Subject: New bridge saw for granite and marble

Hello,

We build stone-working machines, and our customers are small yards that cut blocks and slabs. They want a bridge saw at a middle price. Cost matters more than speed, and we expect to build about 60 a year.

The saw takes diamond blades of 700 to 1200 mm with an 80 mm bore, up to 55 kg. Blocks are up to 1.8 m long and 2.0 m wide, cut 350 mm deep with the largest blade. Slabs are 30 mm thick, up to 2.5 m long and 2.0 m wide, cut with a 700 blade. The stone lies on the yard's own fixed bed, 100 mm above the floor, and the raised blade must pass over it.

A 1200 blade should run at 30 to 40 m/s at the rim. The cut can push the blade up with 4 kN and along the cut with 2 kN. We need an adjustable feed up to 5 m/min and at least 2 m/min from one cut line to the next. Slice thickness should hold within 1 mm, and depth should not wander more than 1 mm along a cut.

Yards have 380 V three-phase, 50 Hz, with 29 kW to spare, and water at 2 bar on a G1 thread. The blade needs at least 3 m³/h. Everything works in spray and abrasive slurry. We want an emergency stop on each side.

The machine and its travel must fit in 6.6 m across, 5.5 m front to back and 4.2 m high, walkways not counted. It should weigh no more than 6.5 t.

We are a welding and machine shop. Our lathe turns 650 mm at most, and we have no planer or mill for long beds.

Regards

## Design

## Travels that the stone asks for

A 1200 blade cutting 350 deep must run past each end of the stone by √(600² − 250²) = 545 mm. A 1.8 m block therefore needs 2.89 m of feed. A 30 mm slab with a 700 blade needs 2.5 + 2 × 0.142 = 2.78 m. I take 3.1 m of feed and 2.5 m across.

The highest stone top is 450 above the floor, so a 1200 blade needs its axis above 1050. A 700 blade reaches the bed with its axis at 450. The axis travels from 340 to 1100, which is 760 mm.

## Where the motion goes

| Choice | Taken | Rejected, and why |
|---|---|---|
| Cross travel | Bridge moves on side rails | Moving table: the bed is fixed and only 100 high |
| Head guide | Two flat slides, 450 wide | Four 80 mm columns: as plain cantilevers with the blade lowest, 0.3 mm sway under 2 kN, against under 0.01 |
| Lift | Single-acting cylinder | Motor and screw: it could press the blade down and lift the bridge |
| Blade drive | V-belts, motor on top | Direct six-pole motor: 62 m/s at a 1200 rim |
| Bridge drive | One motor and a cross shaft | A motor on each side: the ends can run apart |
| Sliding | Bronze shoes in covered oil baths | Ball rails: slurry that gets past a cover ruins them |

## A beam that keeps the cut level

Carriage, head and blade weigh an estimated 17.2 kN. The beam is a 320 × 280 × 12 tube in S355 under a 400 × 20 bed, with a 110 × 20 band low on each side. Its second moment is about 360 × 10⁶ mm⁴. Over 5260 mm between the ways it sags 0.7 mm with the carriage in the middle and 0.3 mm at the ends of the feed. The cut sees the difference, about 0.4 mm. A 200 × 200 × 10 tube would give 3.1 mm.

No machine in the shop planes this length. Beam and rails are therefore welded, stress-relieved and straightened, and only narrow strips for ways, racks and keepers are ground. The hardened C45 ways are screwed on from below.

Each pair of ways is one prism, which guides, and one flat, which lets the other side float. With the carriage at one end of its travel, a bridge shoe carries about 12 kN. That is roughly 3 MPa on the prism's flanks.

The blade hangs 430 ahead of the beam's middle. With the carriage's ways at ±165 and its weight close to the middle, the front way unloads at 17.2 × 165 / 595 = 4.8 kN upward. Four keepers, 0.2 mm under the beam, catch it beyond that.

## Feed and indexing

Both axes use a 1.5 kW motor, a worm gearbox and 20-tooth, module 4 pinions, which move 251 mm a turn.

- **Feed:** 60:1 gives 5.9 m/min. Friction at 0.15 plus the cut needs 2.6 + 2 kN, or nearly 5 kN. The inverter allows 380 N m, or 9.5 kN.
- **Bridge:** 150:1 gives 2.4 m/min. An estimated 37 kN at 0.15 needs about 5.5 kN. The inverter allows 500 N m, or 12.5 kN, and the gearbox is rated for 520 N m.
- **Cross shaft:** a 60.3 × 12 tube. With 250 N m at the far pinion, tube and journals wind up by 0.7 mm at the rack. The encoder sits at that far end and has 1024 lines, or 0.25 mm a line.

## Lifting without pressing

An 80 bore at 5 MPa lifts 25 kN, against about 11.7 kN of head and blade. Oil only raises the head. Its own weight lowers it through a valve and throttle, so it can never press harder than that weight. I estimate that the bridge would tip at 15.7 kN, still to be tested. A hose-burst valve guards against a sudden drop.

The slides' bevelled edges run in vee-grooved iron guides. One adjustable gib per slide takes up play in both directions. The slides are 1370 long, so the 550 guides stay filled at both ends of travel.

## The spindle and a short lathe

A 22 kW motor is the largest standard size that 29 kW can feed; the next is 30 kW. Pulleys of 200 and 355 turn 980 rpm into 552, which is 34.7 m/s at a 1200 rim and 380 N m. Five C belts should pass about 28 kW. Jack studs give 50 mm of slack for fitting belts and 90 mm of take-up.

Left to run down by itself after an emergency stop, a 1200 blade could cut someone: with its drive it holds about 20 kJ. The main motor therefore has a spring-applied brake that sets whenever its power is cut. Its 100 N m make 178 N m at the spindle and should stop about 12 kg m² in 4 s, still to be timed. Meanwhile the blade's inertia pulls the way that loosens the spindle nut. Tightened to 400 N m, the nut presses with 31 kN, and the keyed inner flange alone holds 31 × 0.1 × 105 = 326 N m, so the blade can't slip and turn the nut.

Two 30218 taper roller bearings carry the blade end, and an NU315 floats at the pulley end. At the 84 mm relief ahead of the front bearing, 4.5 kN on a 143 lever gives 11 MPa. Stiffness and the 80 bore set the diameter there, not strength. Fatigue at the weld, and at the 69 mm relief behind the NU315, which the belts bend, has still to be worked out.

The shaft is 969 long and the lathe takes 650. It is made in two lengths of 552 and 457, spigoted together, welded, stress-relieved, and only then ground on its seats.

## What each family is made from

At 60 a year, nothing pays for dies. Only the spindle housing and the large pulley earn a foundry pattern.

| Pieces | Material | Process and what it asks |
|---|---|---|
| Trestles, rails, beam | S235; beam S355 | Sawn sections, welded; closed tubes vented |
| Carriage and head plates | S235 | Laser cut; only the seats ground, then drilled |
| Ways, slides | C45 | Flat bar, ground; ways hardened |
| Racks, pinions | C45 | Racks milled in several settings, pinions hobbed |
| Shoes | Phosphor bronze | Milled from flats, shimmed |
| Guides, gibs | Cast iron | Milled from continuous-cast bar |
| Spindle housing, large pulley | Cast iron | Sand cast with draft, then machined |
| Spindle and pulley shaft | 42CrMo4 | Turned, welded, ground |
| Caps, blade flanges | C45 | Turned from bar |
| Hood, guards, cabinets | S235 sheet | Laser cut, folded where needed |
| Spray pipes, manifold | Stainless 304 | Sawn, turned and drilled |

Motors, gearboxes, cylinder, power pack, bearings, belts, pleated covers and controls are bought.

## Cables, hoses and water

One drag chain follows the right rail with mains, control cable and water. A second runs behind the beam to the head with motor cables, switch leads, water and two oil hoses. The cabinet rides on the right end carriage. The push-button box stands on the right front post, ahead of the head's travel.

Water reaches 18 jets of 3 mm, nine on each side of the blade. At 2 bar, 127 mm² × 0.6 × 20 m/s gives 5.5 m³/h before pipe losses.

## Building and servicing it

1. Anchor the trestles, then level the rails on their studs.
2. Set the finished bridge on the rails.
3. Build the carriage round the beam, then add slides, gibs, top plate and cylinder.
4. Hang the spindle unit, then fit motor, belts, guard, hood and water pipes.
5. Fit chains, covers and cabinets.

Worn shoes are unbolted from behind and slide out along the way. For a blade change the hood's front hangs on a hook while its screws come out, and the front spray pipe unplugs.

## Check against the brief

| Target | Verdict |
|---|---|
| Block 1.8 m long, 350 deep | Met: 2.0 m at that depth; 400 deep under the belt guard |
| Slab 2.5 m long; stone 2.0 m wide | Met: 2.8 m; 2.5 m |
| Bed at 100, blade passes over | Met: 50 clear over a 350 block |
| Blades 700 to 1200, 80 bore, 55 kg | Met: 80 arbor; 52 from a 1200 blade to the hood's sides; the 11.7 kN lifted includes the blade |
| Rim speed 30 to 40 m/s | Met: 34.7 m/s |
| Feed 5, indexing 2 m/min | Met: 5.9 and 2.4 |
| Cut of 4 kN up, 2 kN along | Met singly; with both at once and the blade lowest, one front shoe lifts off its way, as 4 kN up leaves it 0.7 kN and 2 kN along takes off about 1.9. The 13.2 kN left on the ways acts 4 × 430 / 13.2 = 130 behind the middle and 2 × 1310 / 13.2 = 198 to one side, so the other three shoes, at ±165 and ±355, still hold the carriage; how far the blade gives is to be tested |
| Slice within 1 mm | To be tested; wind-up of 0.7, backlash of 0.3 and 0.25 a line can pass 1, so every step must end from the same side |
| Depth within 1 mm | To be tested; sag takes 0.4 |
| 380 V, 29 kW | To be tested; motors total 25.75 kW at their shafts and would draw about 29 together, so the PLC must keep bridge and lift still during a cut |
| Water, G1, 3 m³/h at 2 bar | Thread met; flow to be tested |
| Spray and slurry | Covers, wipers and seals fitted; life to be tested |
| Stop on each side | Met: push-button box right, left end carriage |
| 6.6 × 5.5 × 4.2 m | Met: 5.95 × 4.77 × 3.64, head raised |
| 6.5 t | Estimated 5.3 to 5.7 t; to be weighed |
| Lathe 650, no long planing | Lathe met: longest turned piece 616. Grinding the 969 spindle, 5851 cross shaft, 4790 seats and 4480 ways isn't shown; the buyer must name grinders for them |
| Middle price at 60 a year | Not costed; parts and hours must be priced before release |

These weak spots remain:

- A 700 blade runs at only 20 m/s and cuts 150 deep. If that is too slow for the buyer, it needs a second pair of pulleys.
- Down-steps of the head are timed, not measured. Even steps need a position sensor, which isn't in the model yet.
- The spindle depends on its weld, so each one is tested ultrasonically; its fatigue sum comes first.
- The open cabinet door needs about 0.8 m of walkway.

design.py (build123d, millimetres) builds the pieces and their assembly, and ends with product, the parts list, where each made piece names the folder of its shop programs. Its other words: bodies: what moves as one, the first standing still; joins: how the copies of a body hold; joints: a tree, each at 0 in the pose drawn; couples: gears, screws, belts and cables; cables: drawn only; order: each copy with the way it comes from, and how far; show: about six seconds of the product at work; stands: false if it is held, hung or bolted down; mounted: what a wall, door or bench holds; slings: cloth or cord fast to two bodies; yearly: how many are made in a year; spec: the ratings, loads, sizes and flows of such a product; drives: what moves each axis; tools: tool points with their payload; unit: two parts of one bought reducer or screw; tolerances: datums, sizes and fits that matter, by piece. Part 1 of 6:

FILE: design.py
"""Bridge saw for stone, for blades of 700 to 1200 mm. As it leaves the works: no blade fitted, no table."""

import math
from collections import defaultdict, namedtuple

from build123d import *


UP, DOWN, RIGHT, LEFT, BACK, FRONT = (0, 0, 1), (0, 0, -1), (1, 0, 0), (-1, 0, 0), (0, 1, 0), (0, -1, 0)
BOTH = (-1, 1)
GRIND, SEAT_GRIND = 0.25, 0.5  # come off each ground face of bright stock, and off the seats that are ground in plate
FILM = 0.05  # oil film in slideways, and the play of a slip fit

HEAD_X = -90  # the carriage's middle, from the beam's
FEED_ENDS = (-1550, 1550)  # of the carriage's middle: at the buffers the hood is 150 or more from the end carriages, and the covers have 380
INDEX_RANGE = (-150, 2350)
LIFT_RANGE = (-290, 470)  # the lowest place is for a 700 blade; the lift dogs are set to suit a larger one

# Trestles: two a side, each with two posts. Their own x points outward.
RAIL_X = 2600
TRESTLE_Y = (-150, 2980)
POST_PITCH = 1240
POST, POST_WALL, POST_R = 160, 8, 16
FOOT_L, FOOT_W, FOOT_T = 660, 200, 15
ANCHOR_D, ANCHOR_X, ANCHOR_Y = 24, 285, 65  # for M20 anchors
POST_TOP = 1080
CAP_W, CAP_L, CAP_T = 180, 1560, 20
GIRDER_H, GIRDER_W, GIRDER_WALL = 200, 80, 8
STIFFENER_Y = (-440, 0, 440)
BRACE, BRACE_WALL, BRACE_R, BRACE_ANGLE = 60, 6, 9, 30
FOOT_BRACE_RISE, KNEE_BRACE_RISE = 350, 240
VENT_D = 6
STUD_X, STUD_Y = 55, 745
JACK_PAD_L, JACK_PAD_W, JACK_PAD_T = 170, 80, 25  # under the rails

RAIL_TOP = 1300
# Rails and beam are each a tube under a thick bed, welded on a straight table, stress-relieved and straightened.
# The seats of ways and racks are then ground in the bed, as no planer or mill takes the length
BED_T, SEAT_SPARE = 20, 4  # a seat is this much wider each side than what stands on it
BED_H = BED_T - SEAT_GRIND
RAIL_W, RAIL_H, RAIL_WALL, RAIL_R = 200, 120, 8, 16
RAIL_LOW = -BED_H - RAIL_H
KEY_HOLE = 22  # under each screw of the rail's way
RAIL_L = 4750
RAIL_Y = sum(TRESTLE_Y) / 2
TROUGH_H, TROUGH_T, TROUGH_RISE = 60, 10, 35  # walls of the oil bath, welded from below; it is filled to 31, over the ways
RAIL_END_W, RAIL_END_H, RAIL_END_T = 330, 125, 12
RAIL_WAY_X, RAIL_STOP_X = 30, -32
END_DOG_L, END_DOG_W, END_DOG_H, RAIL_DOG_Z = 60, 45, 30, -48  # they pass 5 to 8 from switches that reach 15

# Ways and shoes: one prism and one flat under the bridge, and the same under the carriage
WAY, WAY_T, WAY_L, PRISM_BEVEL = 50, 30, 4480, 15  # the prism's flanks stand at 45 degrees
WAY_H = WAY_T - 2 * GRIND
WAY_SCREWS, WAY_PITCH, WAY_SCREW_Y = 15, 310, 9  # from below, through clearance holes, so that a way is set to a wire before it is tightened
SHOE_L, SHOE_TOP, SHOE_THREAD, SHOE_PITCH = 160, 55, 15, 80  # bolted from their backs; loosened, they slide out along the way
SHOE_SHIM = 2  # chosen to bed each shoe, to set the pinions' backlash and the keepers' play, and to take up wear
SHOE_SEAT = SHOE_TOP + SHOE_SHIM
PRISM_SHOE_W, PRISM_SHOE_H, PRISM_CLEAR = 65, 39, 3
FLAT_SHOE_H = SHOE_TOP - WAY_H - FILM
OIL_D, OIL_X, OIL_GROOVE_W, OIL_GROOVE_L, OIL_GROOVE_DEPTH, OIL_SLOT_L = 6, 70, 8, 18, 1.5, 48
STOP_W, STOP_H, STOP_L = 40, 82, 50  # 60 MPa under the feed's peak of 14 kN
BUFFER_Z, BUFFER, BUFFER_STUD, OVERRUN = 66, 30, 20, 15

# Racks and pinions
MODULE, PINION_TEETH, RACK_TEETH, PRESSURE_ANGLE, BACKLASH = 4, 20, 274, 20, 0.3
TOOTH_PITCH = math.pi * MODULE
PINION_R = MODULE * PINION_TEETH / 2
PINION_W, PINION_L, PINION_HUB = 45, 70, 66
RACK, RACK_L = 40, RACK_TEETH * TOOTH_PITCH
RACK_LINE = RACK - MODULE
RACK_SCREWS, RACK_PITCH, RACK_HOLE_Z, RACK_HOLE = 13, 280, 15, 12  # M10: their friction holds 39 kN, and their play lets the bridge be squared
RAIL_RACK_Y = 87.5 * TOOTH_PITCH  # a gap lies under each pinion
SHAFT_D = 40
Key = namedtuple("Key", "w h length shaft hub")  # DIN 6885 A, with its depth in shaft and hub
KEY_40, KEY_40_LONG = Key(12, 8, 63, 5, 3.3), Key(12, 8, 100, 5, 3.3)  # for pinions and gearboxes
KEY_70, KEY_80 = Key(20, 12, 80, 7.5, 4.9), Key(22, 14, 50, 9, 5.4)
KEY_24, KEY_55 = Key(8, 7, 40, 4, 3.3), Key(16, 10, 90, 6, 4.3)

# End carriages, from the middle of the rail's top
END_L, END_INNER, END_OUTER, END_LOW, END_HIGH = 900, -180, 170, -25, 390
INNER_T, OUTER_T, END_T, SEAT_T, SEAT_L = 25, 20, 12, 25, 178
END_SHOE_Y = 350
SKIRT_W, SKIRT_T = 35, 6  # keep fingers from the pinion
ARCH_W, ARCH_H = 236, SHOE_SEAT + 1  # clears trough, rack and way, and lets the shoes out
HAND_HOLE, HAND_HOLE_Z, HAND_COVER, HAND_SCREWS = (120, 90), 135, (140, 134), 114  # over the shoes' bolts
STOP_BOX, STOP_BOX_AT = (72, 72, 60), (-250, 200)  # a second emergency stop, outside the left one
AXLE_Z = RACK_LINE + PINION_R
AXLE_HOLE, PINION_HOLE = 60, 92
END_OILER_Y, END_OILER_Z, OIL_LINE_Z, OIL_LINE_PITCH = -380, 250, 365, 12
DECK_HOLES = [(x, y) for x in (-60, 110) for y in (-260, 300)]  # for cabinet and power pack

# Cross shaft: a torque tube inside the beam with a journal at each end
# The journals are welded in against their shoulders with their keyways in one jig, and ground afterwards between centres
TUBE_D, TUBE_WALL, TUBE_L, TUBE_SOCKET = 60.3, 12, 4800, 60
JOURNAL_PLUG = TUBE_D - 2 * TUBE_WALL - 2 * FILM
DRIVE_JOURNAL_L, IDLE_JOURNAL_L = 616, 555
PINION_CLEAR = 4  # to the inner trough wall: the bridge's right end floats on its flat way
CROSS_PINION_X = RAIL_X - RAIL_W / 2 + PINION_CLEAR

# Flanged bearing unit UCF208, worm gearbox with flange 200, motor 90L B5
UCF_SIDE, UCF_BOLTS, UCF_T, UCF_H = 130, 102, 16, 51
BOX_FLANGE, BOX_BOLTS, BOX_FLANGE_T, BOX_MIDDLE, BOX_CENTRES, BOX_INPUT, BOX_HUB = 200, 165, 12, 111, 90, 130, 140
BOX_W, BOX_HALF, BOX_TAIL = 130, 103, 135
FEED_RATIO, INDEX_RATIO, TRAVEL_RPM = 60, 150, 1420
SMALL_D, SMALL_L, SMALL_BRAKE, SMALL_FLANGE_T, SMALL_SHAFT, SMALL_SHAFT_L = 174, 283, 60, 11, 24, 50

# Beam, from the middle of its top
BEAM_TOP = 1625
BEAM_W, BEAM_H, BEAM_WALL, BEAM_R, BEAM_BED_W = 320, 280, 12, 24, 400
FLANGE_T, FLANGE_W, FLANGE_LOW, FLANGE_HIGH = 25, 470, -325, 145
BEAM_L = 2 * (RAIL_X + END_INNER - FLANGE_T)
LOW_BAND_T, LOW_BAND_H, LOW_BAND_Z, TOP_BAND_T = 20, 110, -302.5, 8  # the upper bands are the walls of its oil bath
FLANGE_BOLTS = [(s * 207, z) for s in BOTH for z in (-280, -150, -60)]
FLANGE_DOWELS = [(-207, -215), (207, -105)]
PRISM_Y, FLAT_Y = 165, -165  # the carriage stays seated up to 4.8 kN upward at the blade
TRIP_D, TRIP_L, TRIP_Z, TRIP_SCREW_X = 30, 4740, -112, 2350
TRIP_PAD_W, TRIP_PAD_H, TRIP_PAD_T, TRIP_PAD_BOLTS = 40, 150, 12, 110
TRIP_Y = -(BEAM_W / 2 + TRIP_PAD_T + TRIP_D / 2)
TRIP_POST_X, SPACER_D, SPACER_WALL, SPACER_L, TRIP_SINK = (-1175, 0, 1175), 12, 2.5, TRIP_PAD_T, 2  # posts behind the rod
DOG_X, DOG_D, DOG_BORE, DOG_L, DOG_SCREWS = (-1355, 1470), 45, TRIP_D + 0.5, 130, 105
DOG_SLOT = 14  # lets the dogs slide past the posts

# Pleated covers: width, height, and where their end frames are screwed, across and up. They close to 206 and open to 3700.
Cover = namedtuple("Cover", "w h ear_y ear_z")
BEAM_COVER, RAIL_COVER = Cover(BEAM_BED_W + 2 * TOP_BAND_T, 85, 150, 96), Cover(276, 90, 149, 55)
PLEATS, PLEAT_DEPTH, CLOTH, COVER_FRAME, COVER_EAR = 66, 33, 1.5, 4, 8
COVER_JOINTS, JOINT_RISE = {"Pleated cover left": (26, 38), "Pleated cover right": (12, 34)}, 6  # pleats, from the fixed end, at which two lengths are clamped together

# Carriage: a closed box round the beam
CARRIAGE_L, CARRIAGE_LOW, CARRIAGE_HIGH, CARRIAGE_GAP, CARRIAGE_T = 900, 1255, 1810, 430, 30
CHEEK_Y = CARRIAGE_GAP / 2 - SEAT_GRIND + CARRIAGE_T
CHEEK_SLOPE, CHEEK_R = (60, 205), 35
ROOF_Z = 1767  # underside
KEEPER_PLAY, KEEPER_Y = 0.2, (BEAM_W + LOW_BAND_T) / 2  # the keepers bear only if the head is let down on the stone
FLOOR_Z = BEAM_TOP + LOW_BAND_Z - KEEPER_PLAY - FLAT_SHOE_H - SHOE_SHIM - CARRIAGE_T
ROOF_DOWEL_X, GUIDE_DOWEL_Z, DOWEL_DEPTH = (-215, 215), (1395, 1640), 20
ROOF_SCREW_X, FLOOR_SCREW_X = (-400, -150, 150, 318), (-150, 0, 150, 318)
SHOE_X, SADDLE_W, SADDLE_H = 355, 45, ROOF_Z - BEAM_TOP - SHOE_SEAT
WIPER_T = 15
FEED_X, FEED_Y, FEED_PINION_Z, FEED_SHAFT_L = -350, -8, BEAM_TOP + 3, 350
BEAM_RACK_X = HEAD_X + FEED_X - 1.5 * TOOTH_PITCH
GUIDE_IN, GUIDE_W, GUIDE_T, GUIDE_L, GUIDE_GROOVE_Y = 190, 100, 59, 550, 27
GROOVE_W, ROOT_W, ROOT_IN = 30.5, 14, 37  # the slides' bevelled edges run in vees, so the gib takes up play both ways
SCRAPER_L, SCRAPER_W, SCRAPER_T, SCRAPER_SCREWS = 52, 48, 3, [(44, -17), (44, 17)]  # under each guide
GUIDE_Z = (CARRIAGE_LOW + CARRIAGE_HIGH - GUIDE_L) / 2
GUIDE_BOLT_X, GIB_SINK = 257, 17
GIB_BOLT_Z = [1280 + 100 * k for k in range(6)]
FIXED_BOLT_Z = (1340, 1450, 1580, 1700)  # from behind
BACKING_W, BACKING_T, BACKING_X, PUSH_SCREW_L = 40, 45, 312, 50
BACKING_BOLT_Z, PUSH_SCREW_Z = (1390, 1515, 1640, 1745), (1330, 1580, 1700)
OILER_X, OILER_Z, OILER_W, OILER_H, OILER_BOLTS = -395, 1710, 90, 185, 70
SWITCH, SWITCH_L, SWITCH_HOLES = 40, 66, [(10, -10), (10, 10)]  # inductive, IEC 60947-5-2 block
LIFT_SWITCH_X, LIFT_SWITCH_Z = 384, (1460, 1555)
FEED_SWITCH_Z = BEAM_TOP + TRIP_Z
REVERSING_FACE = 218  # from the beam's middle: 8.5 from the steel dogs and 16 from the stainless rod
BARREL_SWITCH_X, BARREL_SWITCH_D, BARREL_SWITCH_L, BARREL_SWITCH_FACE = -425, 18, 65, 214  # for the left dog: 4.5 from it and 12 from the rod
OVERTRAVEL_FACE, OVERTRAVEL = 213, 5  # behind the beam
INDEX_SWITCH_Y = 60
HUB_BOX_AT, HUB_BOX, SUPPLY_BOX, BOX_EAR = (370, 20), (110, 80, 45), (160, 90, 85), 10  # for switch leads and mains

# Head: two slides between a top and a bottom plate
SPINDLE_Z, HOUSING_FOOT = 630, 115
PAD_SHIM = 1  # chosen on top of each pad to set the blade plumb; its toe is set in the play of the bottom plate's screws
SOLE_W, SOLE_T, SOLE_Y = 450, 25, (-320, 335)
PAD_Z = SPINDLE_Z + HOUSING_FOOT
SOLE_Z = PAD_Z + PAD_SHIM - SEAT_GRIND
TOP_FACE, TOP_T, TOP_X, TOP_Y, TOP_R = 2170, 30, (-225, 460), (-305, 335), 30
TOP_Z = TOP_FACE - TOP_T
SLIDE_Y, SLIDE_Z = CHEEK_Y - SEAT_GRIND + GUIDE_GROOVE_Y, SOLE_Z + SOLE_T - SEAT_GRIND
SLIDE_W, SLIDE_T, SLIDE_L, SLIDE_BEVEL = 450 - 2 * GRIND, 30 - 2 * GRIND, TOP_Z + SEAT_GRIND - SLIDE_Z, 8
SLIDE_FACE = SLIDE_Y + SLIDE_T / 2
SOLE_BOLT_X, TOP_BOLT_X = (-190, -130, 130, 190), (-180, -55, 55, 180)
RIM_L, RIM_H, RIM_T, RIM_TOP = 405, 55, 20, 2180
COVER_W, COVER_Y, COVER_Z, SHEET = 350, 321, (930, 2125), 2
BAR_H, BAR_T, BAR_Z, BAR_BOLT_X, STAY_X, STAY_D = 25, 25, (1000, 2060), 120, 60, 20
LIFT_ROD_D, LIFT_ROD_AT, LIFT_ROD_L = 12, (365, -270), 1425
SOLE_EAR = 40  # steadies the lift trip rod's foot
LIFT_DOG_D, LIFT_DOG_L, LIFT_DOG_Z = 30, 60, (965, 1870)

# Lift cylinder, standing on its head. Oil only raises the head, which comes down by its own 11.7 kN; the bridge would tip at 15.7.
BARREL_D, BARREL_L, BORE, PISTON_ROD, PISTON_L = 90, 1000, 80, 50, 60
BARREL_FLANGE, BARREL_FLANGE_T, BARREL_BOLTS, GLAND_L = 130, 25, 96, 65
ROD_THREAD, ROD_FOOT_D, ROD_FOOT_T, ROD_FOOT_HUB, ROD_FOOT_H, ROD_FOOT_BOLTS = 30, 130, 16, 70, 40, 100
OIL_BAR, LIFT_OVERRUN = 50, 5  # the piston's own ends are the lift's stops
STROKE = LIFT_RANGE[1] - LIFT_RANGE[0] + 2 * LIFT_OVERRUN

# Main motor, IEC 200L B3, on a base that four studs jack up; its brake takes 110 of its length
MOTOR_X, MOTOR_Z, MOTOR_D, MOTOR_L, MOTOR_RPM = 265, 2445, 385, 775, 980
MOTOR_H, MOTOR_A, MOTOR_B, MOTOR_C, MOTOR_FOOT_T, MOTOR_SHAFT, MOTOR_SHAFT_L = 200, 318, 305, 133, 22, 55, 110
BASE_W, BASE_Y, BASE_T = 385, (-215, 332), 15
JACKS = [(MOTOR_X + s * 160, y) for s in BOTH for y in (-185, 305)]
JACK_L, JACK_LOW, THIN_NUT = 220, 2100, 10  # the studs screw through the top plate, and are run up and down with the base
BELT_SLACKEN, BELT_TAKE_UP = MOTOR_Z - MOTOR_H - BASE_T - THIN_NUT - TOP_FACE, 90  # 50 to lay the belts on
LOCK_WASHER_T, LOCK_WASHER_D = 3.4, {16: (17, 25.4), 20: (21.4, 30.7)}  # wedge lock washers

# Belt drive: five C belts behind the beam
HUB_Y, PULLEY_HUB_L, PULLEY_SEAT_L, PULLEY_RECESS = 327, 30, 112, 100
BELTS, BELT_PITCH, BELT_EDGE, BELT_W, BELT_H, BELT_TOP, BELT_ANGLE, GROOVE_DEPTH = 5, 25.5, 17, 22, 14, 5.7, 38, 20
SMALL_PULLEY, SMALL_PULLEY_ANGLE = 315, 34  # ISO 4183, section C: up to this diameter the grooves are steeper, as the bent belt is
PULLEY_L = PULLEY_HUB_L + 2 * BELT_EDGE + (BELTS - 1) * BELT_PITCH
GROOVE_Z = [PULLEY_HUB_L + BELT_EDGE + k * BELT_PITCH for k in range(BELTS)]
MOTOR_PULLEY, MOTOR_PULLEY_HUB, SPINDLE_PULLEY, SPINDLE_PULLEY_HUB = 200, 110, 355, 140
PULLEY_CAST_HUB, PULLEY_RIM_IN, PULLEY_WEB, DRAFT, CAST_R = 150, 280, 28, 3, 8
END_WASHER_D, END_WASHER_T = 90, 10
BELT_CENTRES = math.hypot(MOTOR_X, MOTOR_Z - SPINDLE_Z)
GUARD_LOW_R, GUARD_TOP_R, GUARD_DEPTH = 200, 160, 165  # a 1200 blade cuts 400 deep under it
GUARD_CENTRES = BELT_CENTRES + BELT_TAKE_UP / 2
GUARD_SCREWS = [(-100, SOLE_Z + SOLE_T / 2), (100, SOLE_Z + SOLE_T / 2), (130, TOP_Z + TOP_T / 2), (330, TOP_Z + TOP_T / 2)]
GUARD_LUG_AT = (130, 915, 1700)
LUG_W, LUG_L, LUG_T, LUG_HOLE = 30, 60, 6, 42

# Spindle, along y
HOUSING_Y, HOUSING_L, HOUSING_D, HOUSING_BOSS, HOUSING_CORE = -300, 570, 190, 215, 146
BOSS_L, BOSS_RUN, PAD_W, PAD_L, PAD_Y, PAD_BOLT_X = (100, 70), 20, 170, 90, (-125, 115), 58
BEARING_BORE, BEARING_OD, TAPER_T, CONE_INSET, COLLAR_D, COLLAR_L = 90, 160, 32.5, 2.5, 106, 17  # 30218
ROLLER_BORE, ROLLER_T = 75, 37  # NU315
BEARING_SEAT, ROLLER_SEAT = BEARING_BORE + 0.02, ROLLER_BORE + 0.02  # m5; the standing outer rings slide in H7 bores
CAP_SHIM = 1  # chosen at assembly, for 0.05 to 0.1 of end play
SPIGOT_L, CAP_FLANGE_T, CAP_BOLTS, SEAL_T = 10, 20, 188, 12
NOSE_D, CHAMBER_D, DRAIN_D, DRAIN_Y = 132, 112, 8, -340  # the front cap's nose, with a drained chamber ahead of its seal
SLINGER_D, SLINGER_L, SLINGER_GAP = 150, 12, 2  # the inner flange's skirt runs over that nose
FRONT_BORE_L = SPIGOT_L + 2 * TAPER_T + COLLAR_L
NOSE_Y, ARBOR_Y, SHOULDER_Y, BLADE_Y, JOINT_Y = -532, -458, -370, -430, -20
ARBOR, RELIEF_L = 80, 4  # the arbor takes blades with an 80 bore
NOSE_THREAD, NOSE_PITCH, NUT_AF, NUT_T = 64, 2, 95, 40  # left-hand: the blade runs clockwise, down past the jets, and its drag tightens the nut
HOLD_D, HOLD_AF, HOLD_L = 56, 46, 20  # flats for the spanner that holds the spindle while its nut is turned
# The shaft steps down toward both ends, so that every bearing pulls off.
# It is two lengths, spigoted, welded in a vee and only then ground on all its seats, as the lathe takes 650
# The TIG root run melts right through onto the spigot, which backs it; the weld is stress-relieved and tested ultrasonically
SPINDLE_WAIST, PLUG_D, PLUG_L, WELD_ROOT = 86, 56, 40, 2  # the socket's chamfer takes half of the root
WELD_VEE = (SPINDLE_WAIST - PLUG_D) / 2 - WELD_ROOT
FRONT_SEAT, FRONT_SLEEVE_D, TAIL_SEAT, SLEEVE_D = 85, 100, 70, 90  # both seals run on hardened sleeves
ROLLER_Y = HOUSING_Y + HOUSING_L - SPIGOT_L - ROLLER_T
FLANGE_D, FLANGE_DISC, FLANGE_HUB, FLANGE_LAND, FLANGE_RELIEF, OUTER_FLANGE_L = 240, 18, 120, 180, 1.5, 32

# Hood, from the spindle's axis
HOOD_W, HOOD_TOP_W, HOOD_HIGH, HOOD_LOW, HOOD_T = 1310, 590, 670, -38, 3
HOOD_SHOULDER = HOOD_HIGH - (HOOD_W - HOOD_TOP_W) / 2
HOOD_BACK, HOOD_FRONT = -360, -500
HOOD_BAR_L, HOOD_BAR_H, HOOD_BOLT_X = 1300, 20, (-200, -80, 80, 200)  # across its back, bolted to the bottom plate's edge
BACK_RIB_X, BACK_RIB_T, BACK_RIB_L = 260, 8, 520
HOOK_W, HOOK_LIP = 200, 25  # the front hangs by this hook on the hood's top until it is lifted off
HUB_D, HUB_WALL, HUB_L = 200, 4, 45
RIB_ANGLES, RIB_L, RIB_LEGS, RIB_T = (19, 90, 161), 500, (38, 9), 1.5
HOOD_LUGS = [(s * HOOD_W / 2, z, 90 - 90 * s) for s in BOTH for z in (100, 240)]  # x, z and the way the rim faces

# Water: PVC pipe 32 down the head and the hood, and two spray pipes
PIPE_D, PIPE_WALL, ELBOW_D, SOCKET_L, ELBOW_GAP = 32, 2.5, 42, 22, 17
MANIFOLD, MANIFOLD_L, MANIFOLD_BORE, SPRAY_Z, ADAPTER_GAP = 45, 180, 18.5, -74, 68
CLIP_H, CLIP_FOOT = LUG_T + MANIFOLD / 2, 27
PIPE_X, PIPE_TOP, PIPE_LEVEL = 152, 2208, SPINDLE_Z + HOOD_HIGH + 30  # its top clears the main motor even when that is let down for its belts
PIPE_Y = -COVER_Y - CLIP_H
CLIP_Z, SIDE_CLIP_Z, VALVE_GAP = (1500, 2000), 190, 25
MANIFOLD_X = HOOD_W / 2 + CLIP_H
SPRAY_D, SPRAY_WALL, SPRAY_END, JET_D, JETS, JET_PITCH, HANGER_X = 18, 4, 112, 3, 9, 60, 155
SPRAY_Y = (HOOD_BACK - HOOD_FRONT) / 2 - HOOD_T - LUG_T / 2
SPRAY_L = MANIFOLD_X - 10 - SPRAY_END
SPRAY_FIT, SPRAY_SPIGOT = SPRAY_D - 2 * FILM, 14  # the pipes plug in, so that the front one comes out for a blade change
O_RING, CORD, GROOVE_D, O_GROOVE_W, O_GROOVE_Z = 14, 2, 14.8, 2.65, SPRAY_L - 7  # squeezed 20 %, groove filled 74 %
HOSE_D, HOSE_TAIL, CLINCH_D = 32, 25, 5.4
PORT_THREAD, PORT_PITCH, INLET_THREAD, INLET_PITCH = 26.44, 1.814, 33.25, 2.309  # Rp3/4 and G1

# Drag chains and their trays
LINK, CHAIN_W, CHAIN_H, CHAIN_SIDE, CHAIN_TAB, CHAIN_BOLTS = 75, 130, 60, 8, 45, 80
TRAY_W, TRAY_H, TRAY_WALL = 200, 100, 5
BRACKET_W, BRACKET_H, BRACKET_T, BRACKET_L, TRAY_BOLTS = 200, 100, 10, 80, (105, 175)
BEAM_TRAY_Y, BEAM_TRAY_Z, BEAM_TRAY_L, BEAM_CHAIN_X, BEAM_CHAIN_Y = 690, 1480, 5400, -300, 670  # the belt guard's lid comes off in front of it
TRAY_ARM_L, TRAY_ARM_T, TRAY_ARM_BOLTS = 330, 20, (175, 305)
BEAM_CHAIN = [(1335, 0), (220, -166), (1110, 0), (800, -14), (60, 0)]  # lengths, or radii with their angles
RAIL_TRAY_X, RAIL_TRAY_Z, RAIL_TRAY_Y, RAIL_TRAY_L, RAIL_CHAIN_Y = 2850, 1115, 1850, 2200, 1400
RAIL_CHAIN = [(300, 0), (150, 180), (1370, 0)]
RAIL_BRACKET_Y, SUPPLY_Y, INLET_Y = (-1050, 900), 1050, 1230
TOW_W, TOW_H, TOW_T, TOW_Y, TOW_BOLT_Y = 100, 80, 8, (190, 735), (220, 300)

# Cabinet on the right end carriage, and push-button box on the right front post, ahead of the head's travel
CABINET_D, CABINET_W, CABINET_H, CABINET_AT, CABINET_FLOOR = 400, 800, 725, (90, 50), 4  # shut all round: 170 W warm it by 15 K
FRAME_T, CABINET_FRAME_Y, CABINET_MOUTH = 6, (-425, 455), (740, 625)  # the open door lands on its rear edge, 55 from the hinges
DOOR_Y, DOOR_H, DOOR_T, DOOR_GAP, DOOR_SCREW_Y, DOOR_HOLD = (-425, 393), 680, 3, 4, -412, 555
DOOR_RIB_W, DOOR_RIB_T, DOOR_RIB_L = 25, 6, 700  # a frame of ribs keeps the door flat on its seal
DOOR_MIDDLE, DOOR_OPEN = (CABINET_H + 50) / 2, 185  # above a sill
DOOR_SEAL, FACE_SEAL, FACE_GAP = (20, 6), (8, 3), 2  # foam strips, wide and thick, each squeezed by a third
ISOLATOR_Z, CABINET_EARTH, DOOR_EARTH, TRAY_EARTH = 150, (100, -290), (300, 330), (-940, 60)
PANEL_W, PANEL_H, PANEL_T, BATTEN_W, BATTEN_T, BATTEN_Y = 720, 600, 4, 30, 8, 340
DIN_L, DIN_Z, INVERTER_Y, INVERTER_Z = 640, (-245, -15), (140, 270), 190
GLAND_X, GLAND_STEP, GLAND_PITCH = 140, 48, 1.5
GLANDS = [(40, -330), (32, -270), *[(16, k * GLAND_STEP - 218) for k in range(11)], (32, 330)]
Gland = namedtuple("Gland", "thinnest thickest flats h thread nut_flats nut_h")
GLAND = {16: Gland(4.5, 10, 19, 24, 12, 22, 5), 32: Gland(11, 21, 36, 36, 15, 41, 7), 40: Gland(22, 32, 53, 47, 15, 50, 9.5)}
CONSOLE_D, CONSOLE_W, CONSOLE_H, CONSOLE_X, CONSOLE_Z, CONSOLE_GLAND_Y = 135, 192, 320, 2045, 815, 55
FACE_W, FACE_MOUTH, FACE_SCREW_Y, FACE_SCREW_PITCH = 230, (176, 304), 106, 135
ARM_H, ARM_T, ARM_Y, ARM_Z, ARM_BOLTS = 120, 15, -760, 975, (140, 90)
DEVICE_HOLE, OPERATOR_BACK = 22.5, 50  # IEC 60947-5-1
METER, METER_AT, DISPLAY, DISPLAY_AT = 52, [(-45, 82), (-45, 24)], (90, 56), (40, 112)
STOP_AT, KNOB_AT = (18, 35), (68, 35)
BUTTON_AT = [(34 * k, z) for z in (-87, -127) for k in range(-2, 3)]

# ISO fasteners: coarse pitch, tap drill, clearance hole, socket head, key, hexagon, hexagon head, nut
Metric = namedtuple("Metric", "pitch core clear head key flats hex_h nut_h")
ISO = {
    4: Metric(0.7, 3.3, 4.5, 7, 3, 7, 2.8, 3.2),
    5: Metric(0.8, 4.2, 5.5, 8.5, 4, 8, 3.5, 4.7),
    6: Metric(1, 5, 6.6, 10, 5, 10, 4, 5.2),
    8: Metric(1.25, 6.8, 9, 13, 6, 13, 5.3, 6.8),
    10: Metric(1.5, 8.5, 11, 16, 8, 16, 6.4, 8.4),
    12: Metric(1.75, 10.2, 13.5, 18, 10, 18, 7.5, 10.8),
    14: Metric(2, 12, 15.5, 21, 12, 21, 8.8, 12.8),
    16: Metric(2, 14, 17.5, 24, 14, 24, 10, 14.8),
    20: Metric(2.5, 17.5, 22, 30, 17, 30, 12.5, 18),
}
SUNK_HEAD = 2.24  # ISO 10642, times the thread


# ---------------------------------------------------------------- features

Holes = namedtuple("Holes", "kind d way depth points blind pitch sink", defaults=(False, 0, 0))


def drilled(d, way, depth, points, blind=False):
    return Holes("drill", d, way, depth, points, blind)


def clearing(m, way, depth, points):
    return drilled(ISO[m].clear, way, depth, points)


def sunk(m, way, depth, points, below=0):
    return Holes("drill", ISO[m].clear, way, depth, points, sink=SUNK_HEAD * m + 2 * below)


def tapped(m, way, depth, points, blind=False, pitch=0):
    return Holes("tap", m, way, depth, points, blind, pitch or ISO[m].pitch)


def reamed(d, way, depth, points, blind=False, sink=0):
    return Holes("ream", d, way, depth, points, blind, sink=sink)


def pilot(holes):
    """Diameter and depth of the drill that goes ahead of a tap or reamer."""
    if holes.kind == "tap":
        coarse = holes.d in ISO and ISO[holes.d].pitch == holes.pitch
        return ISO[holes.d].core if coarse else round(2 * (holes.d - holes.pitch)) / 2, holes.depth + 3 * holes.pitch
    return (holes.d - (0.2 if holes.d < 13 else 0.5), holes.depth + 0.5) if holes.kind == "ream" else (holes.d, holes.depth)


def aim(point, way):
    """The place whose z points along way."""
    return Plane(point, z_dir=way).location


def drill(table):
    """Cuts a table of holes into the part being built."""
    start = (Align.CENTER, Align.CENTER, Align.MIN)
    for holes in table:
        with Locations(*[aim(point, holes.way) for point in holes.points]):
            Cylinder(holes.d / 2, holes.depth, align=start, mode=Mode.SUBTRACT)
            if holes.sink:
                with Locations((0, 0, -1)):
                    Cone(holes.sink / 2 + 1, 0, holes.sink / 2 + 1, align=start, mode=Mode.SUBTRACT)
            if holes.blind:
                d, depth = pilot(holes)
                Cylinder(d / 2, depth, align=start, mode=Mode.SUBTRACT)
                with Locations((0, 0, depth)):
                    Cone(d / 2, 0, 0.3 * d, align=start, mode=Mode.SUBTRACT)


def block(x, y, z, mode=Mode.ADD):
    """A box between two x, two y and two z; a single number is a size about 0."""
    spans = [sorted(s) if isinstance(s, tuple) else (-s / 2, s / 2) for s in (x, y, z)]
    with Locations(tuple((a + b) / 2 for a, b in spans)):
        Box(*(b - a for a, b in spans), mode=mode)


def barrel(d, start, end, way=UP, at=(0, 0, 0), mode=Mode.ADD):
    """A cylinder from start to end along way."""
    with Locations(aim(Vector(at) + Vector(way) * ((start + end) / 2), way)):
        Cylinder(d / 2, abs(end - start), mode=mode)


def row(count, pitch, middle=0):
    return [middle + (k - (count - 1) / 2) * pitch for k in range(count)]


def square(side, z=0, at=(0, 0)):
    return [(at[0] + a * side / 2, at[1] + b * side / 2, z) for a in BOTH for b in BOTH]


def circle(d, count, z=0, first=0, at=(0, 0)):
    turns = [math.radians(first + 360 * k / count) for k in range(count)]
    return [(at[0] + d / 2 * math.cos(t), at[1] + d / 2 * math.sin(t), z) for t in turns]


def box_section(w, h, wall, r, plane=Plane.XY):
    with BuildSketch(plane) as section:
        RectangleRounded(w, h, r)
        RectangleRounded(w - 2 * wall, h - 2 * wall, r - wall, mode=Mode.SUBTRACT)
    return section.sketch


def folded(corners, t, plane=Plane.XY):
    """Section of a sheet whose middle runs through corners, bent at an inside radius of t."""
    with BuildSketch(plane) as section:
        with BuildLine():
            FilletPolyline(*corners, radius=1.5 * t)
        trace(line_width=t)
    return section.sketch


def contour(start, *steps, edge=1, inside=False):
    """Points (d, z) of a stepped outside or bore, each step (d, to z), with its standing edges chamfered."""
    way, points, z = 1 if inside else -1, [], start
    for k, (d, end) in enumerate(steps):
        stands = [not 0 <= n < len(steps) or way * (steps[n][0] - d) > 2 * edge for n in (k - 1, k + 1)]
        points += [(d + 2 * way * edge, z), (d, z + edge)] if stands[0] else [(d, z)]
        points += [(d, end - edge), (d + 2 * way * edge, end)] if stands[1] else [(d, end)]
        z = end
    return points


def turned(outside, inside=None):
    """The half section between an outside and a bore."""
    inside = inside or [(0, outside[0][1]), (0, outside[-1][1])]
    with BuildSketch(Plane.XZ) as section:
        Polygon(*[(d / 2, z) for d, z in inside + outside[::-1]][::-1], align=None)
    return section.sketch


def key_seats(d, key, places):
    """Keyways in a shaft along z, on its +x side."""
    with BuildSketch(Plane.YZ.offset(d / 2 - key.shaft)) as seats:
        with Locations(*[(0, z) for z in places]):
            SlotOverall(key.length, key.w, rotation=90)
    return seats.sketch


def hub_keyway(d, key, length):
    block((0, d / 2 + key.hub), key.w, (0, length), Mode.SUBTRACT)


def greased(way, depth, points):
    """Threads for grease nipples, and the holes that lead on from them."""
    return [tapped(10, way, 10, points, True, 1), drilled(OIL_D + 2, way, depth, points, True)]


def across(middle, width):
    """The span of a seat."""
    return tuple(row(2, width + 2 * SEAT_SPARE, middle))


def grind(seats):
    """Sinks a table of seats, each a span in x, y and z, in the part being built."""
    for seat in seats:
        block(*seat, Mode.SUBTRACT)


def make_tube(d, wall, start, end, holes=()):
    with BuildPart() as tube:
        with BuildSketch(Plane.XY.offset(start)):
            Circle(d / 2)
            Circle(d / 2 - wall, mode=Mode.SUBTRACT)
        extrude(amount=end - start)
        drill(holes)
    return tube.part


def make_round(outside, inside=None, holes=()):
    with BuildPart() as part:
        revolve(turned(outside, inside), Axis.Z)
        drill(holes)
    return part.part


def make_disc(d, t, hole=0):
    with BuildPart() as disc:
        with BuildSketch():
            Circle(d / 2)
            if hole:
                Circle(hole / 2, mode=Mode.SUBTRACT)
        extrude(amount=t)
    return disc.part


# ---------------------------------------------------------------- trestles and rails

POST_L = POST_TOP - FOOT_T
GIRDER_L = POST_PITCH - POST
POST_HOLES = [drilled(VENT_D, FRONT, POST_WALL, [(0, POST / 2, 100)])]
BRACE_HOLES = [drilled(VENT_D, RIGHT, BRACE_WALL, [(-BRACE / 2, 0, 120)])]
STUDS = [(a * STUD_X, b * STUD_Y) for a in BOTH for b in BOTH]


def make_foot_plate():
    with BuildPart() as plate:
        with BuildSketch():
            RectangleRounded(FOOT_L, FOOT_W, FOOT_T)
            with GridLocations(2 * ANCHOR_X, 2 * ANCHOR_Y, 2, 2):
                Circle(ANCHOR_D / 2, mode=Mode.SUBTRACT)
        extrude(amount=FOOT_T)
    return plate.part


def make_post():
    with BuildPart() as post:
        extrude(box_section(POST, POST, POST_WALL, POST_R), POST_L)
        drill(POST_HOLES)
    return post.part


def brace_length(rise):
    return rise / math.cos(math.radians(BRACE_ANGLE))


def make_brace(rise):
    length = brace_length(rise)
    with BuildPart() as brace:
        extrude(box_section(BRACE, BRACE, BRACE_WALL, BRACE_R, Plane.XY.offset(-BRACE)), length + 3 * BRACE)
        split(bisect_by=Plane.XY.rotated((0, BRACE_ANGLE, 0)), keep=Keep.TOP)
        split(bisect_by=Plane.XY.offset(length).rotated((0, BRACE_ANGLE - 90, 0)), keep=Keep.BOTTOM)
        drill(BRACE_HOLES)
    return brace.part


def make_foot_brace():
    return make_brace(FOOT_BRACE_RISE)


def make_knee_brace():
    return make_brace(KNEE_BRACE_RISE)


def make_girder():
    with BuildPart() as girder:
        block((0, GIRDER_W), GIRDER_L, GIRDER_H)
        block((GIRDER_WALL, GIRDER_W), GIRDER_L, GIRDER_H - 2 * GIRDER_WALL, Mode.SUBTRACT)
    return girder.part


def make_stiffener():
    with BuildPart() as plate:
        block((GIRDER_WALL, GIRDER_W), GIRDER_WALL, GIRDER_H - 2 * GIRDER_WALL - 1)
        chamfer(plate.edges().filter_by(Axis.Y).group_by(Axis.X)[0], GIRDER_WALL)
    return plate.part


def make_cap_plate():
    with BuildPart() as plate:
        with BuildSketch():
            RectangleRounded(CAP_W, CAP_L, CAP_T / 2)
            with Locations(*STUDS):
                Circle(ANCHOR_D / 2, mode=Mode.SUBTRACT)
        extrude(amount=CAP_T)
    return plate.part


JACK_PAD_Y = [trestle - RAIL_Y + s * STUD_Y for trestle in TRESTLE_Y for s in BOTH]
JACK_PAD_HOLES = [tapped(20, DOWN, JACK_PAD_T, [(s * STUD_X, 0, 0) for s in BOTH])]
RAIL_DOG_Y = [end + s * (INDEX_SWITCH_Y + END_DOG_L / 2) - RAIL_Y for s, end in zip(BOTH, INDEX_RANGE)]
END_DOG_HOLES = [sunk(8, LEFT, END_DOG_W, [(END_DOG_W, y, 0) for y in row(2, END_DOG_L / 2)])]
RAIL_WAY_SCREWS = [(RAIL_WAY_X - WAY_SCREW_Y, y) for y in row(WAY_SCREWS, WAY_PITCH)]  # these and the racks' screws are set in sealant
RAIL_BED_HOLES = [clearing(10, DOWN, BED_H, [(x, y, 0) for x, y in RAIL_WAY_SCREWS])]
RAIL_BED_SEATS = [(across(x, w), across(0, RAIL_L), (0, SEAT_GRIND)) for x, w in ((RAIL_WAY_X, WAY), ((RACK - RAIL_W) / 2, RACK))]
LEFT_RAIL_HOLES = [clearing(10, DOWN, RAIL_WALL, [(x, y, -BED_H) for x, y in RAIL_WAY_SCREWS]),
                   drilled(KEY_HOLE, UP, RAIL_WALL, [(x, y, RAIL_LOW) for x, y in RAIL_WAY_SCREWS])]
RIGHT_RAIL_HOLES = LEFT_RAIL_HOLES + [tapped(8, LEFT, RAIL_WALL, [(RAIL_W / 2, y, RAIL_DOG_Z) for dog in RAIL_DOG_Y for y in row(2, END_DOG_L / 2, dog)])]
INNER_TROUGH_HOLES = [tapped(10, RIGHT, TROUGH_T, [(-TROUGH_T / 2, y, RACK_HOLE_Z) for y in row(RACK_SCREWS, RACK_PITCH, RAIL_RACK_Y - RAIL_Y)])]


def make_rail(holes):
    with BuildPart() as rail:
        extrude(box_section(RAIL_W, RAIL_H, RAIL_WALL, RAIL_R, Plane.XZ.shift_origin((0, 0, RAIL_LOW + RAIL_H / 2))), RAIL_L / 2, both=True)
        drill(holes)
    return rail.part


def make_rail_bed():
    with BuildPart() as bed:
        block(RAIL_W, RAIL_L, (-BED_H, SEAT_GRIND))
        grind(RAIL_BED_SEATS)
        drill(RAIL_BED_HOLES)
    return bed.part


def make_left_rail():
    return make_rail(LEFT_RAIL_HOLES)


def make_right_rail():
    return make_rail(RIGHT_RAIL_HOLES)


def make_jack_pad():
    with BuildPart() as pad:
        block(JACK_PAD_L, JACK_PAD_W, (-JACK_PAD_T, 0))
        drill(JACK_PAD_HOLES)
    return pad.part


def make_outer_trough_wall(holes=()):
    with BuildPart() as wall:
        block(TROUGH_T, RAIL_L, (TROUGH_RISE - TROUGH_H, TROUGH_RISE))
        drill(holes)
    return wall.part


def make_inner_trough_wall():
    return make_outer_trough_wall(INNER_TROUGH_HOLES)


def ears(cover, rise):
    """Where a pleated cover's frame is screwed: across, and above the seat of the ways."""
    return [(s * cover.ear_y, rise + cover.ear_z) for s in BOTH]


RAIL_END_HOLES = [tapped(6, BACK, RAIL_END_T, [(x, 0, z) for x, z in ears(RAIL_COVER, TROUGH_RISE)])]


def make_rail_end_plate():
    foot = RAIL_W / 2 + 2 * TROUGH_T
    half = [(foot, RAIL_LOW - TROUGH_T), (foot, TROUGH_RISE - TROUGH_H), (RAIL_END_W / 2, TROUGH_RISE), (RAIL_END_W / 2, RAIL_END_H)]
    with BuildPart() as plate:
        with BuildSketch(Plane.XZ) as outline:
            Polygon(*half, *[(-x, z) for x, z in half[::-1]], align=None)
            fillet(outline.vertices(), RAIL_END_T)
        extrude(amount=-RAIL_END_T)
        drill(RAIL_END_HOLES)
    return plate.part


def make_end_dog():
    with BuildPart() as dog:
        block((0, END_DOG_W), END_DOG_L, END_DOG_H)
        drill(END_DOG_HOLES)
    return dog.part


STOP_HOLES = [tapped(8, RIGHT, BUFFER_STUD + 2, [(0, 0, BUFFER_Z)], True)]


def make_end_stop():
    with BuildPart() as stop:
        block((0, STOP_L), STOP_W, (0, STOP_H))
        drill(STOP_HOLES)
    return stop.part


# ---------------------------------------------------------------- ways, shoes, racks, pinions

WAY_HOLES = [tapped(10, UP, 16, [(x, WAY_SCREW_Y, 0) for x in row(WAY_SCREWS, WAY_PITCH)], True)]


def make_flat_way():
    with BuildPart() as way:
        block(WAY_L, WAY, (0, WAY_H))
        drill(WAY_HOLES)
    return way.part


def make_prism_way():
    with BuildPart() as way:
        block(WAY_L, WAY, (0, WAY_H))
        chamfer(way.edges().filter_by(Axis.X).group_by(Axis.Z)[-1], PRISM_BEVEL)
        drill(WAY_HOLES)
    return way.part


SHOE_SCREW_X = row(2, SHOE_PITCH)
PRISM_ROOF = SHOE_TOP - WAY_H - PRISM_CLEAR
PRISM_GROOVE = [(WAY / 2 - PRISM_BEVEL + FILM + depth - PRISM_ROOF - PRISM_CLEAR, -depth) for depth in (PRISM_SHOE_H, PRISM_ROOF)]  # half widths at mouth and roof
FLAT_SHOE_HOLES = [tapped(10, DOWN, SHOE_THREAD, [(x, 0, 0) for x in SHOE_SCREW_X], True), drilled(OIL_D, DOWN, FLAT_SHOE_H, [(OIL_X, 0, 0)])]
PRISM_SHOE_HOLES = [tapped(10, DOWN, PRISM_ROOF, [(x, 0, 0) for x in SHOE_SCREW_X]), drilled(OIL_D, DOWN, PRISM_ROOF, [(OIL_X, 0, 0)])]


def shoe_holes(t, oil_d=OIL_D):
    """Through what lies on a shoe's back, t thick."""
    return [clearing(10, DOWN, t, [(x, 0, 0) for x in SHOE_SCREW_X]), drilled(oil_d, DOWN, t, [(OIL_X, 0, 0)])]


def oil_groove(z, length):
    with BuildSketch(Plane.XY.offset(z)) as groove:
        with Locations((OIL_X, 0)):
            SlotOverall(length, OIL_GROOVE_W, rotation=90)
    return groove.sketch


def make_shoe_shim():
    with BuildPart() as shim:
        with BuildSketch():
            RectangleRounded(SHOE_L, SADDLE_W, SHOE_SHIM)
        extrude(amount=-SHOE_SHIM)
        drill(shoe_holes(SHOE_SHIM))
    return shim.part


def make_flat_shoe():
    with BuildPart() as shoe:
        block(SHOE_L, WAY, (-FLAT_SHOE_H, 0))
        extrude(oil_groove(-FLAT_SHOE_H, OIL_GROOVE_L), OIL_GROOVE_DEPTH, mode=Mode.SUBTRACT)
        drill(FLAT_SHOE_HOLES)
    return shoe.part


def make_prism_shoe():
    with BuildPart() as shoe:
        block(SHOE_L, PRISM_SHOE_W, (-PRISM_SHOE_H, 0))
        with BuildSketch(Plane.YZ):
            Polygon(*PRISM_GROOVE, *[(-y, z) for y, z in PRISM_GROOVE[::-1]], align=None)
        extrude(amount=SHOE_L, both=True, mode=Mode.SUBTRACT)
        extrude(oil_groove(-PRISM_SHOE_H, OIL_SLOT_L), PRISM_SHOE_H - PRISM_ROOF, mode=Mode.SUBTRACT)  # lets the oil down both flanks
        drill(PRISM_SHOE_HOLES)
    return shoe.part


RACK_HOLES = [drilled(RACK_HOLE, BACK, RACK, [(x, -RACK / 2, RACK_HOLE_Z) for x in row(RACK_SCREWS, RACK_PITCH)])]


def make_rack():
    gap = [(s * (TOOTH_PITCH / 4 + z * math.tan(math.radians(PRESSURE_ANGLE))), RACK_LINE + z) for s, z in ((1, MODULE), (1, -1.25 * MODULE), (-1, -1.25 * MODULE), (-1, MODULE))]
    teeth = [(middle + x, z) for middle in row(RACK_TEETH, -TOOTH_PITCH) for x, z in gap]
    with BuildPart() as rack:
        with BuildSketch(Plane.XZ.offset(-RACK / 2)):
            Polygon((-RACK_L / 2, RACK), (-RACK_L / 2, 0), (RACK_L / 2, 0), (RACK_L / 2, RACK), *teeth, align=None)
        extrude(amount=RACK)
        drill(RACK_HOLES)
    return rack.part


PINION_OUTSIDE = contour(0, (2 * (PINION_R + MODULE), PINION_W), (PINION_HUB, PINION_L))
PINION_INSIDE = contour(0, (SHAFT_D, PINION_L), inside=True)
PINION_SCREW_Z = (PINION_W + PINION_L) / 2
PINION_HOLES = [tapped(8, RIGHT, (PINION_HUB - SHAFT_D) / 2 + 1, [(-PINION_HUB / 2, 0, PINION_SCREW_Z)])]


def make_pinion():
    pressure = math.radians(PRESSURE_ANGLE)
    base, root, rim = PINION_R * math.cos(pressure), PINION_R - 1.25 * MODULE, PINION_R + MODULE + 0.5

    def flank(r, side):
        roll = math.acos(min(base / r, 1))
        half_tooth = (TOOTH_PITCH / 2 - BACKLASH) / (2 * PINION_R) + math.tan(pressure) - pressure - math.tan(roll) + roll
        turn = side * (math.pi / PINION_TEETH - half_tooth)
        return r * math.cos(turn), r * math.sin(turn)

    radii = [base + (rim - base) * k / 5 for k in range(6)]
    with BuildSketch() as gap:
        with BuildLine():
            for side in BOTH:
                Line(flank(root, side), flank(base, side))
                Spline(*[flank(r, side) for r in radii])
            for r in (root, rim):
                ThreePointArc(flank(r, -1), (r, 0), flank(r, 1))
        make_face()
        fillet(gap.vertices().sort_by(Axis.X)[:2], MODULE / 2)
    with BuildPart() as pinion:
        revolve(turned(PINION_OUTSIDE, PINION_INSIDE), Axis.Z)
        with BuildSketch():
            with PolarLocations(0, PINION_TEETH, 180 / PINION_TEETH):
                add(gap.sketch)
        extrude(amount=PINION_W, mode=Mode.SUBTRACT)
        hub_keyway(SHAFT_D, KEY_40, PINION_L)
        drill(PINION_HOLES)
    return pinion.part


# Keyed shafts: steps, and the middle of each key
Shaft = namedtuple("Shaft", "outside keys")
SHAFT_FIT = SHAFT_D - FILM
JOURNAL_X = TUBE_L / 2 - TUBE_SOCKET
CROSS_KEY = CROSS_PINION_X + PINION_L / 2 - JOURNAL_X
DRIVE_JOURNAL = Shaft(contour(0, (JOURNAL_PLUG, TUBE_SOCKET), (SHAFT_FIT, DRIVE_JOURNAL_L), edge=0.5),
                      {KEY_40: CROSS_KEY, KEY_40_LONG: RAIL_X + END_OUTER + BOX_MIDDLE - JOURNAL_X})
IDLE_JOURNAL = Shaft(contour(0, (JOURNAL_PLUG, TUBE_SOCKET), (SHAFT_FIT, IDLE_JOURNAL_L), edge=0.5), {KEY_40: CROSS_KEY})
FEED_SHAFT = Shaft(contour(0, (SHAFT_FIT, FEED_SHAFT_L)), {KEY_40: PINION_L / 2, KEY_40_LONG: ROOF_Z + CARRIAGE_T + BOX_MIDDLE - FEED_PINION_Z})


def make_keyed_shaft(shaft):
    with BuildPart() as part:
        revolve(turned(shaft.outside), Axis.Z)
        for key, z in shaft.keys.items():
            extrude(key_seats(SHAFT_D, key, [z]), key.h, mode=Mode.SUBTRACT)
    return part.part


def make_drive_journal():
    return make_keyed_shaft(DRIVE_JOURNAL)


def make_idle_journal():
    return make_keyed_shaft(IDLE_JOURNAL)


def make_feed_shaft():
    return make_keyed_shaft(FEED_SHAFT)


TUBE_HOLES = [drilled(VENT_D, LEFT, TUBE_WALL + 1, [(TUBE_D / 2, 0, 0)])]


def make_torque_tube():
    return make_tube(TUBE_D, TUBE_WALL, -TUBE_L / 2, TUBE_L / 2, TUBE_HOLES)


# ---------------------------------------------------------------- end carriages

SIDE_L = END_L - 2 * END_T
BEAM_RISE = BEAM_TOP - RAIL_TOP
BOX_BOLT_AT = [(x, y) for x, y, _ in circle(BOX_BOLTS, 4)]
UCF_BOLT_AT = [(x, y) for x, y, _ in square(UCF_BOLTS)]
INDEX_SWITCH_X = END_OUTER - OUTER_T / 2 - SWITCH_HOLES[0][0]
INNER_PLATE_HOLES = [tapped(16, RIGHT, INNER_T, [(0, y, BEAM_RISE + z) for y, z in FLANGE_BOLTS]),
                     reamed(12, RIGHT, INNER_T, [(0, y, BEAM_RISE + z) for y, z in FLANGE_DOWELS]),
                     tapped(14, RIGHT, INNER_T, [(0, y, AXLE_Z + z) for y, z in UCF_BOLT_AT]),
                     tapped(6, RIGHT, 12, [(0, s * END_SHOE_Y, z) for s in BOTH for z in row(2, HAND_SCREWS, HAND_HOLE_Z)], True)]
OILER_EARS = [(x, 20) for x in row(2, OILER_BOLTS)]  # across and up
OIL_LINE_Y = row(2, OIL_LINE_PITCH, END_OILER_Y)
END_OILER_HOLES = [tapped(6, LEFT, OUTER_T, [(OUTER_T, END_OILER_Y + y, END_OILER_Z + z) for y, z in OILER_EARS]),
                   drilled(OIL_D, LEFT, OUTER_T, [(OUTER_T, y, OIL_LINE_Z) for y in OIL_LINE_Y])]
STOP_BOX_SCREWS = [(y, STOP_BOX_AT[1]) for y in row(2, STOP_BOX[0] + 2 * BOX_EAR, STOP_BOX_AT[0])]

DRIVE_PLATE_HOLES = [tapped(10, RIGHT, OUTER_T, [(0, y, AXLE_Z + z) for y, z in BOX_BOLT_AT]),
                     tapped(5, LEFT, 10, [(OUTER_T, y, z) for y, z in STOP_BOX_SCREWS], True), *END_OILER_HOLES]
ENCODER_ARM = 95
IDLE_PLATE_HOLES = [tapped(14, RIGHT, OUTER_T, [(0, y, AXLE_Z + z) for y, z in UCF_BOLT_AT]),
                    tapped(6, RIGHT, OUTER_T, [(0, 0, AXLE_Z + ENCODER_ARM)]),
                    tapped(5, UP, 12, [(OUTER_T / 2, s * INDEX_SWITCH_Y + y, END_LOW) for s in BOTH for _, y in SWITCH_HOLES], True), *END_OILER_HOLES]


def make_side_plate(t, opening, holes, hand_holes=False):
    with BuildPart() as plate:
        block((0, t), SIDE_L, (END_LOW, END_HIGH))
        barrel(opening, 0, t, RIGHT, (0, 0, AXLE_Z), Mode.SUBTRACT)
        if hand_holes:
            with BuildSketch(Plane.YZ):
                with Locations(*[(s * END_SHOE_Y, HAND_HOLE_Z) for s in BOTH]):
                    RectangleRounded(*HAND_HOLE, t)
            extrude(amount=t, mode=Mode.SUBTRACT)
        drill(holes)
    return plate.part


def make_inner_plate():
    return make_side_plate(INNER_T, AXLE_HOLE, INNER_PLATE_HOLES, hand_holes=True)


def make_hand_hole_cover():
    with BuildPart() as cover:
        with BuildSketch():
            RectangleRounded(*HAND_COVER, INNER_T)
            with GridLocations(0, HAND_SCREWS, 1, 2):
                Circle(ISO[6].clear / 2, mode=Mode.SUBTRACT)
        extrude(amount=SHEET)
    return cover.part


def make_drive_plate():
    return make_side_plate(OUTER_T, PINION_HOLE, DRIVE_PLATE_HOLES)


def make_idle_plate():
    return make_side_plate(OUTER_T, PINION_HOLE, IDLE_PLATE_HOLES)


SHOE_SEAT_HOLES = [clearing(10, UP, SEAT_T, [(RAIL_WAY_X, y, 0) for y in SHOE_SCREW_X]), drilled(OIL_D, UP, SEAT_T, [(RAIL_WAY_X, OIL_X, 0)])]
END_WALL_HOLES = [tapped(6, BACK, END_T, [(x, -END_T / 2, z) for x, z in ears(RAIL_COVER, TROUGH_RISE)])]
DECK_PLATE_HOLES = [tapped(10, DOWN, END_T, [(x, y, END_T) for x, y in DECK_HOLES])]


def make_shoe_seat():
    with BuildPart() as seat:
        block((END_INNER + INNER_T, END_OUTER - OUTER_T), SEAT_L - 2, (0, SEAT_T))
        drill(SHOE_SEAT_HOLES)
    return seat.part


def make_skirt():
    with BuildPart() as skirt:
        block((0, SKIRT_W), SIDE_L, (0, SKIRT_T))
    return skirt.part


def make_end_wall():
    with BuildPart() as wall:
        block((END_INNER, END_OUTER), END_T, (END_LOW, END_HIGH))
        with BuildSketch(Plane.XZ.shift_origin((0, 0, -ARCH_H))):
            RectangleRounded(ARCH_W, 4 * ARCH_H, END_T / 2)
        extrude(amount=END_T, both=True, mode=Mode.SUBTRACT)
        drill(END_WALL_HOLES)
    return wall.part


def make_deck_plate():
    with BuildPart() as deck:
        block((END_INNER, END_OUTER), END_L, (0, END_T))
        drill(DECK_PLATE_HOLES)
    return deck.part


# ---------------------------------------------------------------- beam

BEAM_RACK_Y = FEED_Y + PINION_R + RACK_LINE  # the rack's back
TRIP_PAD_AT = [(s * TRIP_SCREW_X, -BEAM_W / 2, TRIP_Z + z) for s in BOTH for z in row(2, TRIP_PAD_BOLTS)]
BEAM_DOG_X = [end + s * (OVERTRAVEL + END_DOG_L / 2) - (CARRIAGE_L + SWITCH) / 2 for s, end in zip(BOTH, FEED_ENDS)]
BEAM_WAY_SCREWS = {y: [(x, y + math.copysign(WAY_SCREW_Y, y)) for x in row(WAY_SCREWS, WAY_PITCH)] for y in (PRISM_Y, FLAT_Y)}
BEAM_BED_HOLES = [clearing(10, DOWN, BED_H, [(x, y, 0) for screws in BEAM_WAY_SCREWS.values() for x, y in screws]),
                  tapped(10, DOWN, BED_H, [(x, BEAM_RACK_Y - RACK_HOLE_Z, 0) for x in row(RACK_SCREWS, RACK_PITCH, BEAM_RACK_X)])]
BEAM_BED_SEATS = [(across(0, BEAM_L), across(y, w), (0, SEAT_GRIND)) for y, w in ((PRISM_Y, WAY), (FLAT_Y, WAY), (BEAM_RACK_Y - RACK / 2, RACK))]
BEAM_HOLES = [tapped(12, BACK, BEAM_WALL, TRIP_PAD_AT),
              tapped(6, BACK, BEAM_WALL, [(x, -BEAM_W / 2, TRIP_Z) for x in TRIP_POST_X]),
              tapped(8, FRONT, BEAM_WALL, [(x, BEAM_W / 2, TRIP_Z) for dog in BEAM_DOG_X for x in row(2, END_DOG_L / 2, dog)])]
BEAM_FLANGE_HOLES = [clearing(16, RIGHT, FLANGE_T, [(0, y, z) for y, z in FLANGE_BOLTS]),
                     reamed(12, RIGHT, FLANGE_T, [(0, y, z) for y, z in FLANGE_DOWELS]),
                     tapped(6, RIGHT, FLANGE_T, [(0, y, z) for y, z in ears(BEAM_COVER, TROUGH_RISE)])]
TRIP_ROD_HOLES = [clearing(8, BACK, TRIP_D, [(s * TRIP_SCREW_X, -TRIP_D / 2, 0) for s in BOTH]),
                  sunk(6, BACK, TRIP_D, [(x, -TRIP_D / 2, 0) for x in TRIP_POST_X], TRIP_SINK)]
TRIP_PAD_HOLES = [clearing(12, BACK, TRIP_PAD_T, [(0, -TRIP_PAD_T, z) for z in row(2, TRIP_PAD_BOLTS)]),
                  tapped(8, BACK, TRIP_PAD_T, [(0, -TRIP_PAD_T, 0)])]
TRIP_DOG_HOLES = [tapped(6, (-s, 0, 0), (DOG_D - DOG_BORE) / 2 + 1, [(s * DOG_D / 2, 0, z) for z in row(2, DOG_SCREWS)]) for s in BOTH]
TRIP_DOG_OUTSIDE = contour(-DOG_L / 2, (DOG_D, DOG_L / 2))


def make_beam():
    with BuildPart() as beam:
        extrude(box_section(BEAM_W, BEAM_H, BEAM_WALL, BEAM_R, Plane.YZ.shift_origin((0, 0, -BED_H - BEAM_H / 2))), BEAM_L / 2, both=True)
        drill(BEAM_HOLES)
    return beam.part


def make_beam_bed():
    with BuildPart() as bed:
        block(BEAM_L, BEAM_BED_W, (-BED_H, SEAT_GRIND))
        grind(BEAM_BED_SEATS)
        drill(BEAM_BED_HOLES)
    return bed.part


def make_band(t, height):
    with BuildPart() as band:
        block(BEAM_L, t, (0, height))
    return band.part
